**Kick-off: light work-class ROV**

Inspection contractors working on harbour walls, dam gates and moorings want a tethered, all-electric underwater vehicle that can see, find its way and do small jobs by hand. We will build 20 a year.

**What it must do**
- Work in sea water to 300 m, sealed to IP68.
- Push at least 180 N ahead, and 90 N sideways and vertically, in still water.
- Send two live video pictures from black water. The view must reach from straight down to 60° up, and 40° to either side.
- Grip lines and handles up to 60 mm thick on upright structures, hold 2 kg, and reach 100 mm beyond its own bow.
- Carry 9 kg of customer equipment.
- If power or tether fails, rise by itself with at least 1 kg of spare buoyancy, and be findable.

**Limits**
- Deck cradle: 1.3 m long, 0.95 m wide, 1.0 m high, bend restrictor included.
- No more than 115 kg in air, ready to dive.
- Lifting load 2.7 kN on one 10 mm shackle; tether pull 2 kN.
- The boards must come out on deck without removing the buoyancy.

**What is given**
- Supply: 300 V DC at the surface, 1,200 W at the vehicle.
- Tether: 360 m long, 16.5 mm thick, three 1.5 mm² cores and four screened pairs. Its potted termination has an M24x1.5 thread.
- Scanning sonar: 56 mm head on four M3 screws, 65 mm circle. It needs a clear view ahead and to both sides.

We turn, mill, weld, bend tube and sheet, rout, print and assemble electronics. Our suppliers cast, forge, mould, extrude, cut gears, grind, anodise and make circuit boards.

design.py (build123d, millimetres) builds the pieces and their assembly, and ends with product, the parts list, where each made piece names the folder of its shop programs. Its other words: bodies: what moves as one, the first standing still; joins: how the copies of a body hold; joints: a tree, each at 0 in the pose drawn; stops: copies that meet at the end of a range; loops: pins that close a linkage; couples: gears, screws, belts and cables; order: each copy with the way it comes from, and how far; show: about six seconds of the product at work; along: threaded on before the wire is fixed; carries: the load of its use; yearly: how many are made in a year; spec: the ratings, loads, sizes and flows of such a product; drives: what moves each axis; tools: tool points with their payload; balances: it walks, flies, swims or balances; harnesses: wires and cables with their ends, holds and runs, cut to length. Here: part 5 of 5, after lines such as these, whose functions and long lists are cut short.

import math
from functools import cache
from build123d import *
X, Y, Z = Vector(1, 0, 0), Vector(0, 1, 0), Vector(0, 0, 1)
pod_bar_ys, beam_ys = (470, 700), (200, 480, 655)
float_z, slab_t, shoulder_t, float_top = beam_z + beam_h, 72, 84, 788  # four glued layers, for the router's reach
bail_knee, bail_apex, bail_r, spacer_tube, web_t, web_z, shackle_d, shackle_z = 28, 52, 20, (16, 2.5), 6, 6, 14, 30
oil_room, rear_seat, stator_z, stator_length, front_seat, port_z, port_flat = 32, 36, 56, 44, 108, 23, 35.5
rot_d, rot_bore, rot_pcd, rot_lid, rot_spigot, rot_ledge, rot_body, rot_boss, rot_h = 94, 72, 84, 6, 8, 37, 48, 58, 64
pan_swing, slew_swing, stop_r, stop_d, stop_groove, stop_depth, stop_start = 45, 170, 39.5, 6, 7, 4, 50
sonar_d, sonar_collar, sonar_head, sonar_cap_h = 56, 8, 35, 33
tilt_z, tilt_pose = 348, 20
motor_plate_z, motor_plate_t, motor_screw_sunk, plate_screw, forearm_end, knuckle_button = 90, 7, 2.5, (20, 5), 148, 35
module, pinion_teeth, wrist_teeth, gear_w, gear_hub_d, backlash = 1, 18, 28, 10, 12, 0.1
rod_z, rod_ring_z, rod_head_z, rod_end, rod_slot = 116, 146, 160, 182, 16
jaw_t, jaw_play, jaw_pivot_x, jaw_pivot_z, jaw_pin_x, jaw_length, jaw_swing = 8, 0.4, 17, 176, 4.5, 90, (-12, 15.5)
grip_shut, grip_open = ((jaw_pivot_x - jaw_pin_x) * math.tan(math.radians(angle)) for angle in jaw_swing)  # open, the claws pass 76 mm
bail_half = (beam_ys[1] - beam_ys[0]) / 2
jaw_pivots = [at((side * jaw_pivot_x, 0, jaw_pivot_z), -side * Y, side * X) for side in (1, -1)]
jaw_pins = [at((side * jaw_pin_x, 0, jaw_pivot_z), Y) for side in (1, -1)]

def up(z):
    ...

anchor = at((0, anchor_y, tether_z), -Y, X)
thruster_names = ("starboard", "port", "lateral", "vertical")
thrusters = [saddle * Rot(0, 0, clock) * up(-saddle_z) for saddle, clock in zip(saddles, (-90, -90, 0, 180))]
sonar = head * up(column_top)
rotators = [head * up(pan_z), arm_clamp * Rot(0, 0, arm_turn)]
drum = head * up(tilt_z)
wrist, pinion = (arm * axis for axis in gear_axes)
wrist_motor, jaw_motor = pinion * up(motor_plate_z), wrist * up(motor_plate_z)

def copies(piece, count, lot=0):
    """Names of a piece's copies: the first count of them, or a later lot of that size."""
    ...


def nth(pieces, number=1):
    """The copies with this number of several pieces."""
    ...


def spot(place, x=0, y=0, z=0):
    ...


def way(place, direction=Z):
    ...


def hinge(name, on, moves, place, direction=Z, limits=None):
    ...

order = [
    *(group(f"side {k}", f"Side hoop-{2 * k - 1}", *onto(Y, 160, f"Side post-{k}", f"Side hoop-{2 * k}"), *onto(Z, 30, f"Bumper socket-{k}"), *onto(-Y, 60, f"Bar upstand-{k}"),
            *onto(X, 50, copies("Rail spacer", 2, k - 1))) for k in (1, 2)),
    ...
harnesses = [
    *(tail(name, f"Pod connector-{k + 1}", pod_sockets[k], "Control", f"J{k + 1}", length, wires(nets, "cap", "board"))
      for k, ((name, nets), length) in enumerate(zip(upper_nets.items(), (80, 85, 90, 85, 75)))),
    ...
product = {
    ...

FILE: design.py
    "joints": [
        *(hinge(f"{name} thruster", "frame", f"{name} propeller", place * up(front_seat)) for name, place in zip(thruster_names, thrusters)),
        hinge("sonar scan", "frame", "transducer", sonar * up(sonar_head)),
        hinge("pan", "frame", "drum", rotators[0] * up(-rot_ledge), Z, [-pan_swing, pan_swing]),
        hinge("tilt", "drum", "yoke", drum, X, [-70 - tilt_pose, 100 - tilt_pose]),
        hinge("slew", "frame", "arm", rotators[1] * up(-rot_ledge), Z, [0, slew_swing]),
        hinge("wrist", "arm", "hand", wrist * up(forearm_end), Z, [-175, 175]),
        hinge("wrist motor", "arm", "wrist pinion", wrist_motor),
        {**hinge("grip", "hand", "push rod", wrist * up(rod_ring_z), Z, [grip_shut, grip_open]), "type": "slide"},
        hinge("jaw motor", "arm", "jaw screw", jaw_motor),
        *(hinge(name, "hand", name, wrist * pivot) for name, pivot in zip(("upper jaw", "lower jaw"), jaw_pivots)),
    ],
    "stops": [{"joint": joint, "at": end, "between": [f"Stop pin-{pin}", f"Rotator body-{body}"]}
              for joint, end, pin, body in (("pan", -pan_swing, 1, 1), ("pan", pan_swing, 2, 1), ("slew", 0, 3, 2), ("slew", slew_swing, 3, 2))],
    "loops": [{"type": "slot", "between": [name, "push rod"], "at": spot(wrist * pin), "axis": way(wrist * pin), "along": way(wrist, X)}
              for name, pin in zip(("upper jaw", "lower jaw"), jaw_pins)],
    "couples": [
        {"follows": "wrist motor", "drive": "wrist", "ratio": -wrist_teeth / pinion_teeth, "between": ["Wrist pinion-1", "Wrist gear-1"]},
        {"follows": "jaw motor", "drive": "grip", "ratio": -360, "between": ["Jaw screw-1", "Push rod-1"]},
    ],
    "drives": [
        # 1.2 N m at 1500 rpm gives each propeller about 110 N.
        *({"joint": f"{name} thruster", "by": nth("Stator, Rotor", k + 1), "rated": 1.2, "peak": 1.6, "speed": 9000} for k, name in enumerate(thruster_names)),
        {"joint": "sonar scan", "by": nth("Sonar body, Sonar transducer"), "rated": 0.05, "peak": 0.08, "speed": 90},
        {"joint": "pan", "by": nth("Actuator case, Actuator output"), "rated": 5.4, "peak": 19, "speed": 45},
        # The ratings of the size 17 gear; the yoke's weight asks under 2 N m, and the brake holds it without power.
        {"joint": "tilt", "by": nth("Tilt actuator case, Tilt actuator output"), "rated": 16, "peak": 37, "speed": 45, "brake": True},
        {"joint": "slew", "by": nth("Actuator case, Actuator output", 2), "rated": 5.4, "peak": 19, "speed": 45},
        {"joint": "wrist", "by": nth("Wrist motor, Wrist motor shaft"), "rated": 3, "peak": 3.6, "speed": 62},
        # The screw holds the peak without current: 70 N at the tips, 140 N in the middle of the jaws.
        {"joint": "grip", "by": nth("Jaw motor, Jaw motor shaft"), "rated": 400, "peak": 1000, "speed": 1.4, "with": "wrist"},
    ],
    "tools": [{"on": "Hand-1", "at": spot(wrist, z=jaw_pivot_z + jaw_length / 2), "payload_kg": 2}],
    "balances": True,
    "harnesses": harnesses,
    "order": order,
    "show": [
        {"light": True, "seconds": 0.3},
        {"move": {"port thruster": 1080, "starboard thruster": -1080, "vertical thruster": 720, "sonar scan": 180, "pan": -35, "tilt": -40}, "seconds": 1.5},
        {"move": {"port thruster": 1800, "starboard thruster": -1800, "lateral thruster": 720, "sonar scan": 360, "pan": 35, "tilt": 15, "slew": 100, "grip": grip_open}, "seconds": 2},
        {"move": {"wrist": 90, "grip": grip_shut, "lateral thruster": 1080}, "seconds": 1.3},
        {"move": {"vertical thruster": 2160, "pan": 0, "tilt": 0, "slew": 0, "wrist": 0}, "seconds": 1.7},
    ],
    "carries": [{"on": copies("Pod crossbar", 2), "newtons": 90}],  # payload, in place of trim weights
    # With oil and cables it displaces 102 l and floats within a degree of level in sea water with 1.6 kg to spare, its buoyancy centre 175 mm over its mass centre.
    "spec": {"grams": 91000, "volts": 300, "watts": 1200, "ip": 68,
             "loads": [{"on": "Tether grip-1", "newtons": 2000, "way": list(Y), "at": spot(anchor)},
                       {"on": "Bail web-1", "newtons": 2700, "way": list(Z), "at": [0, beam_ys[0] + bail_half, float_top + shackle_z]}]},
}
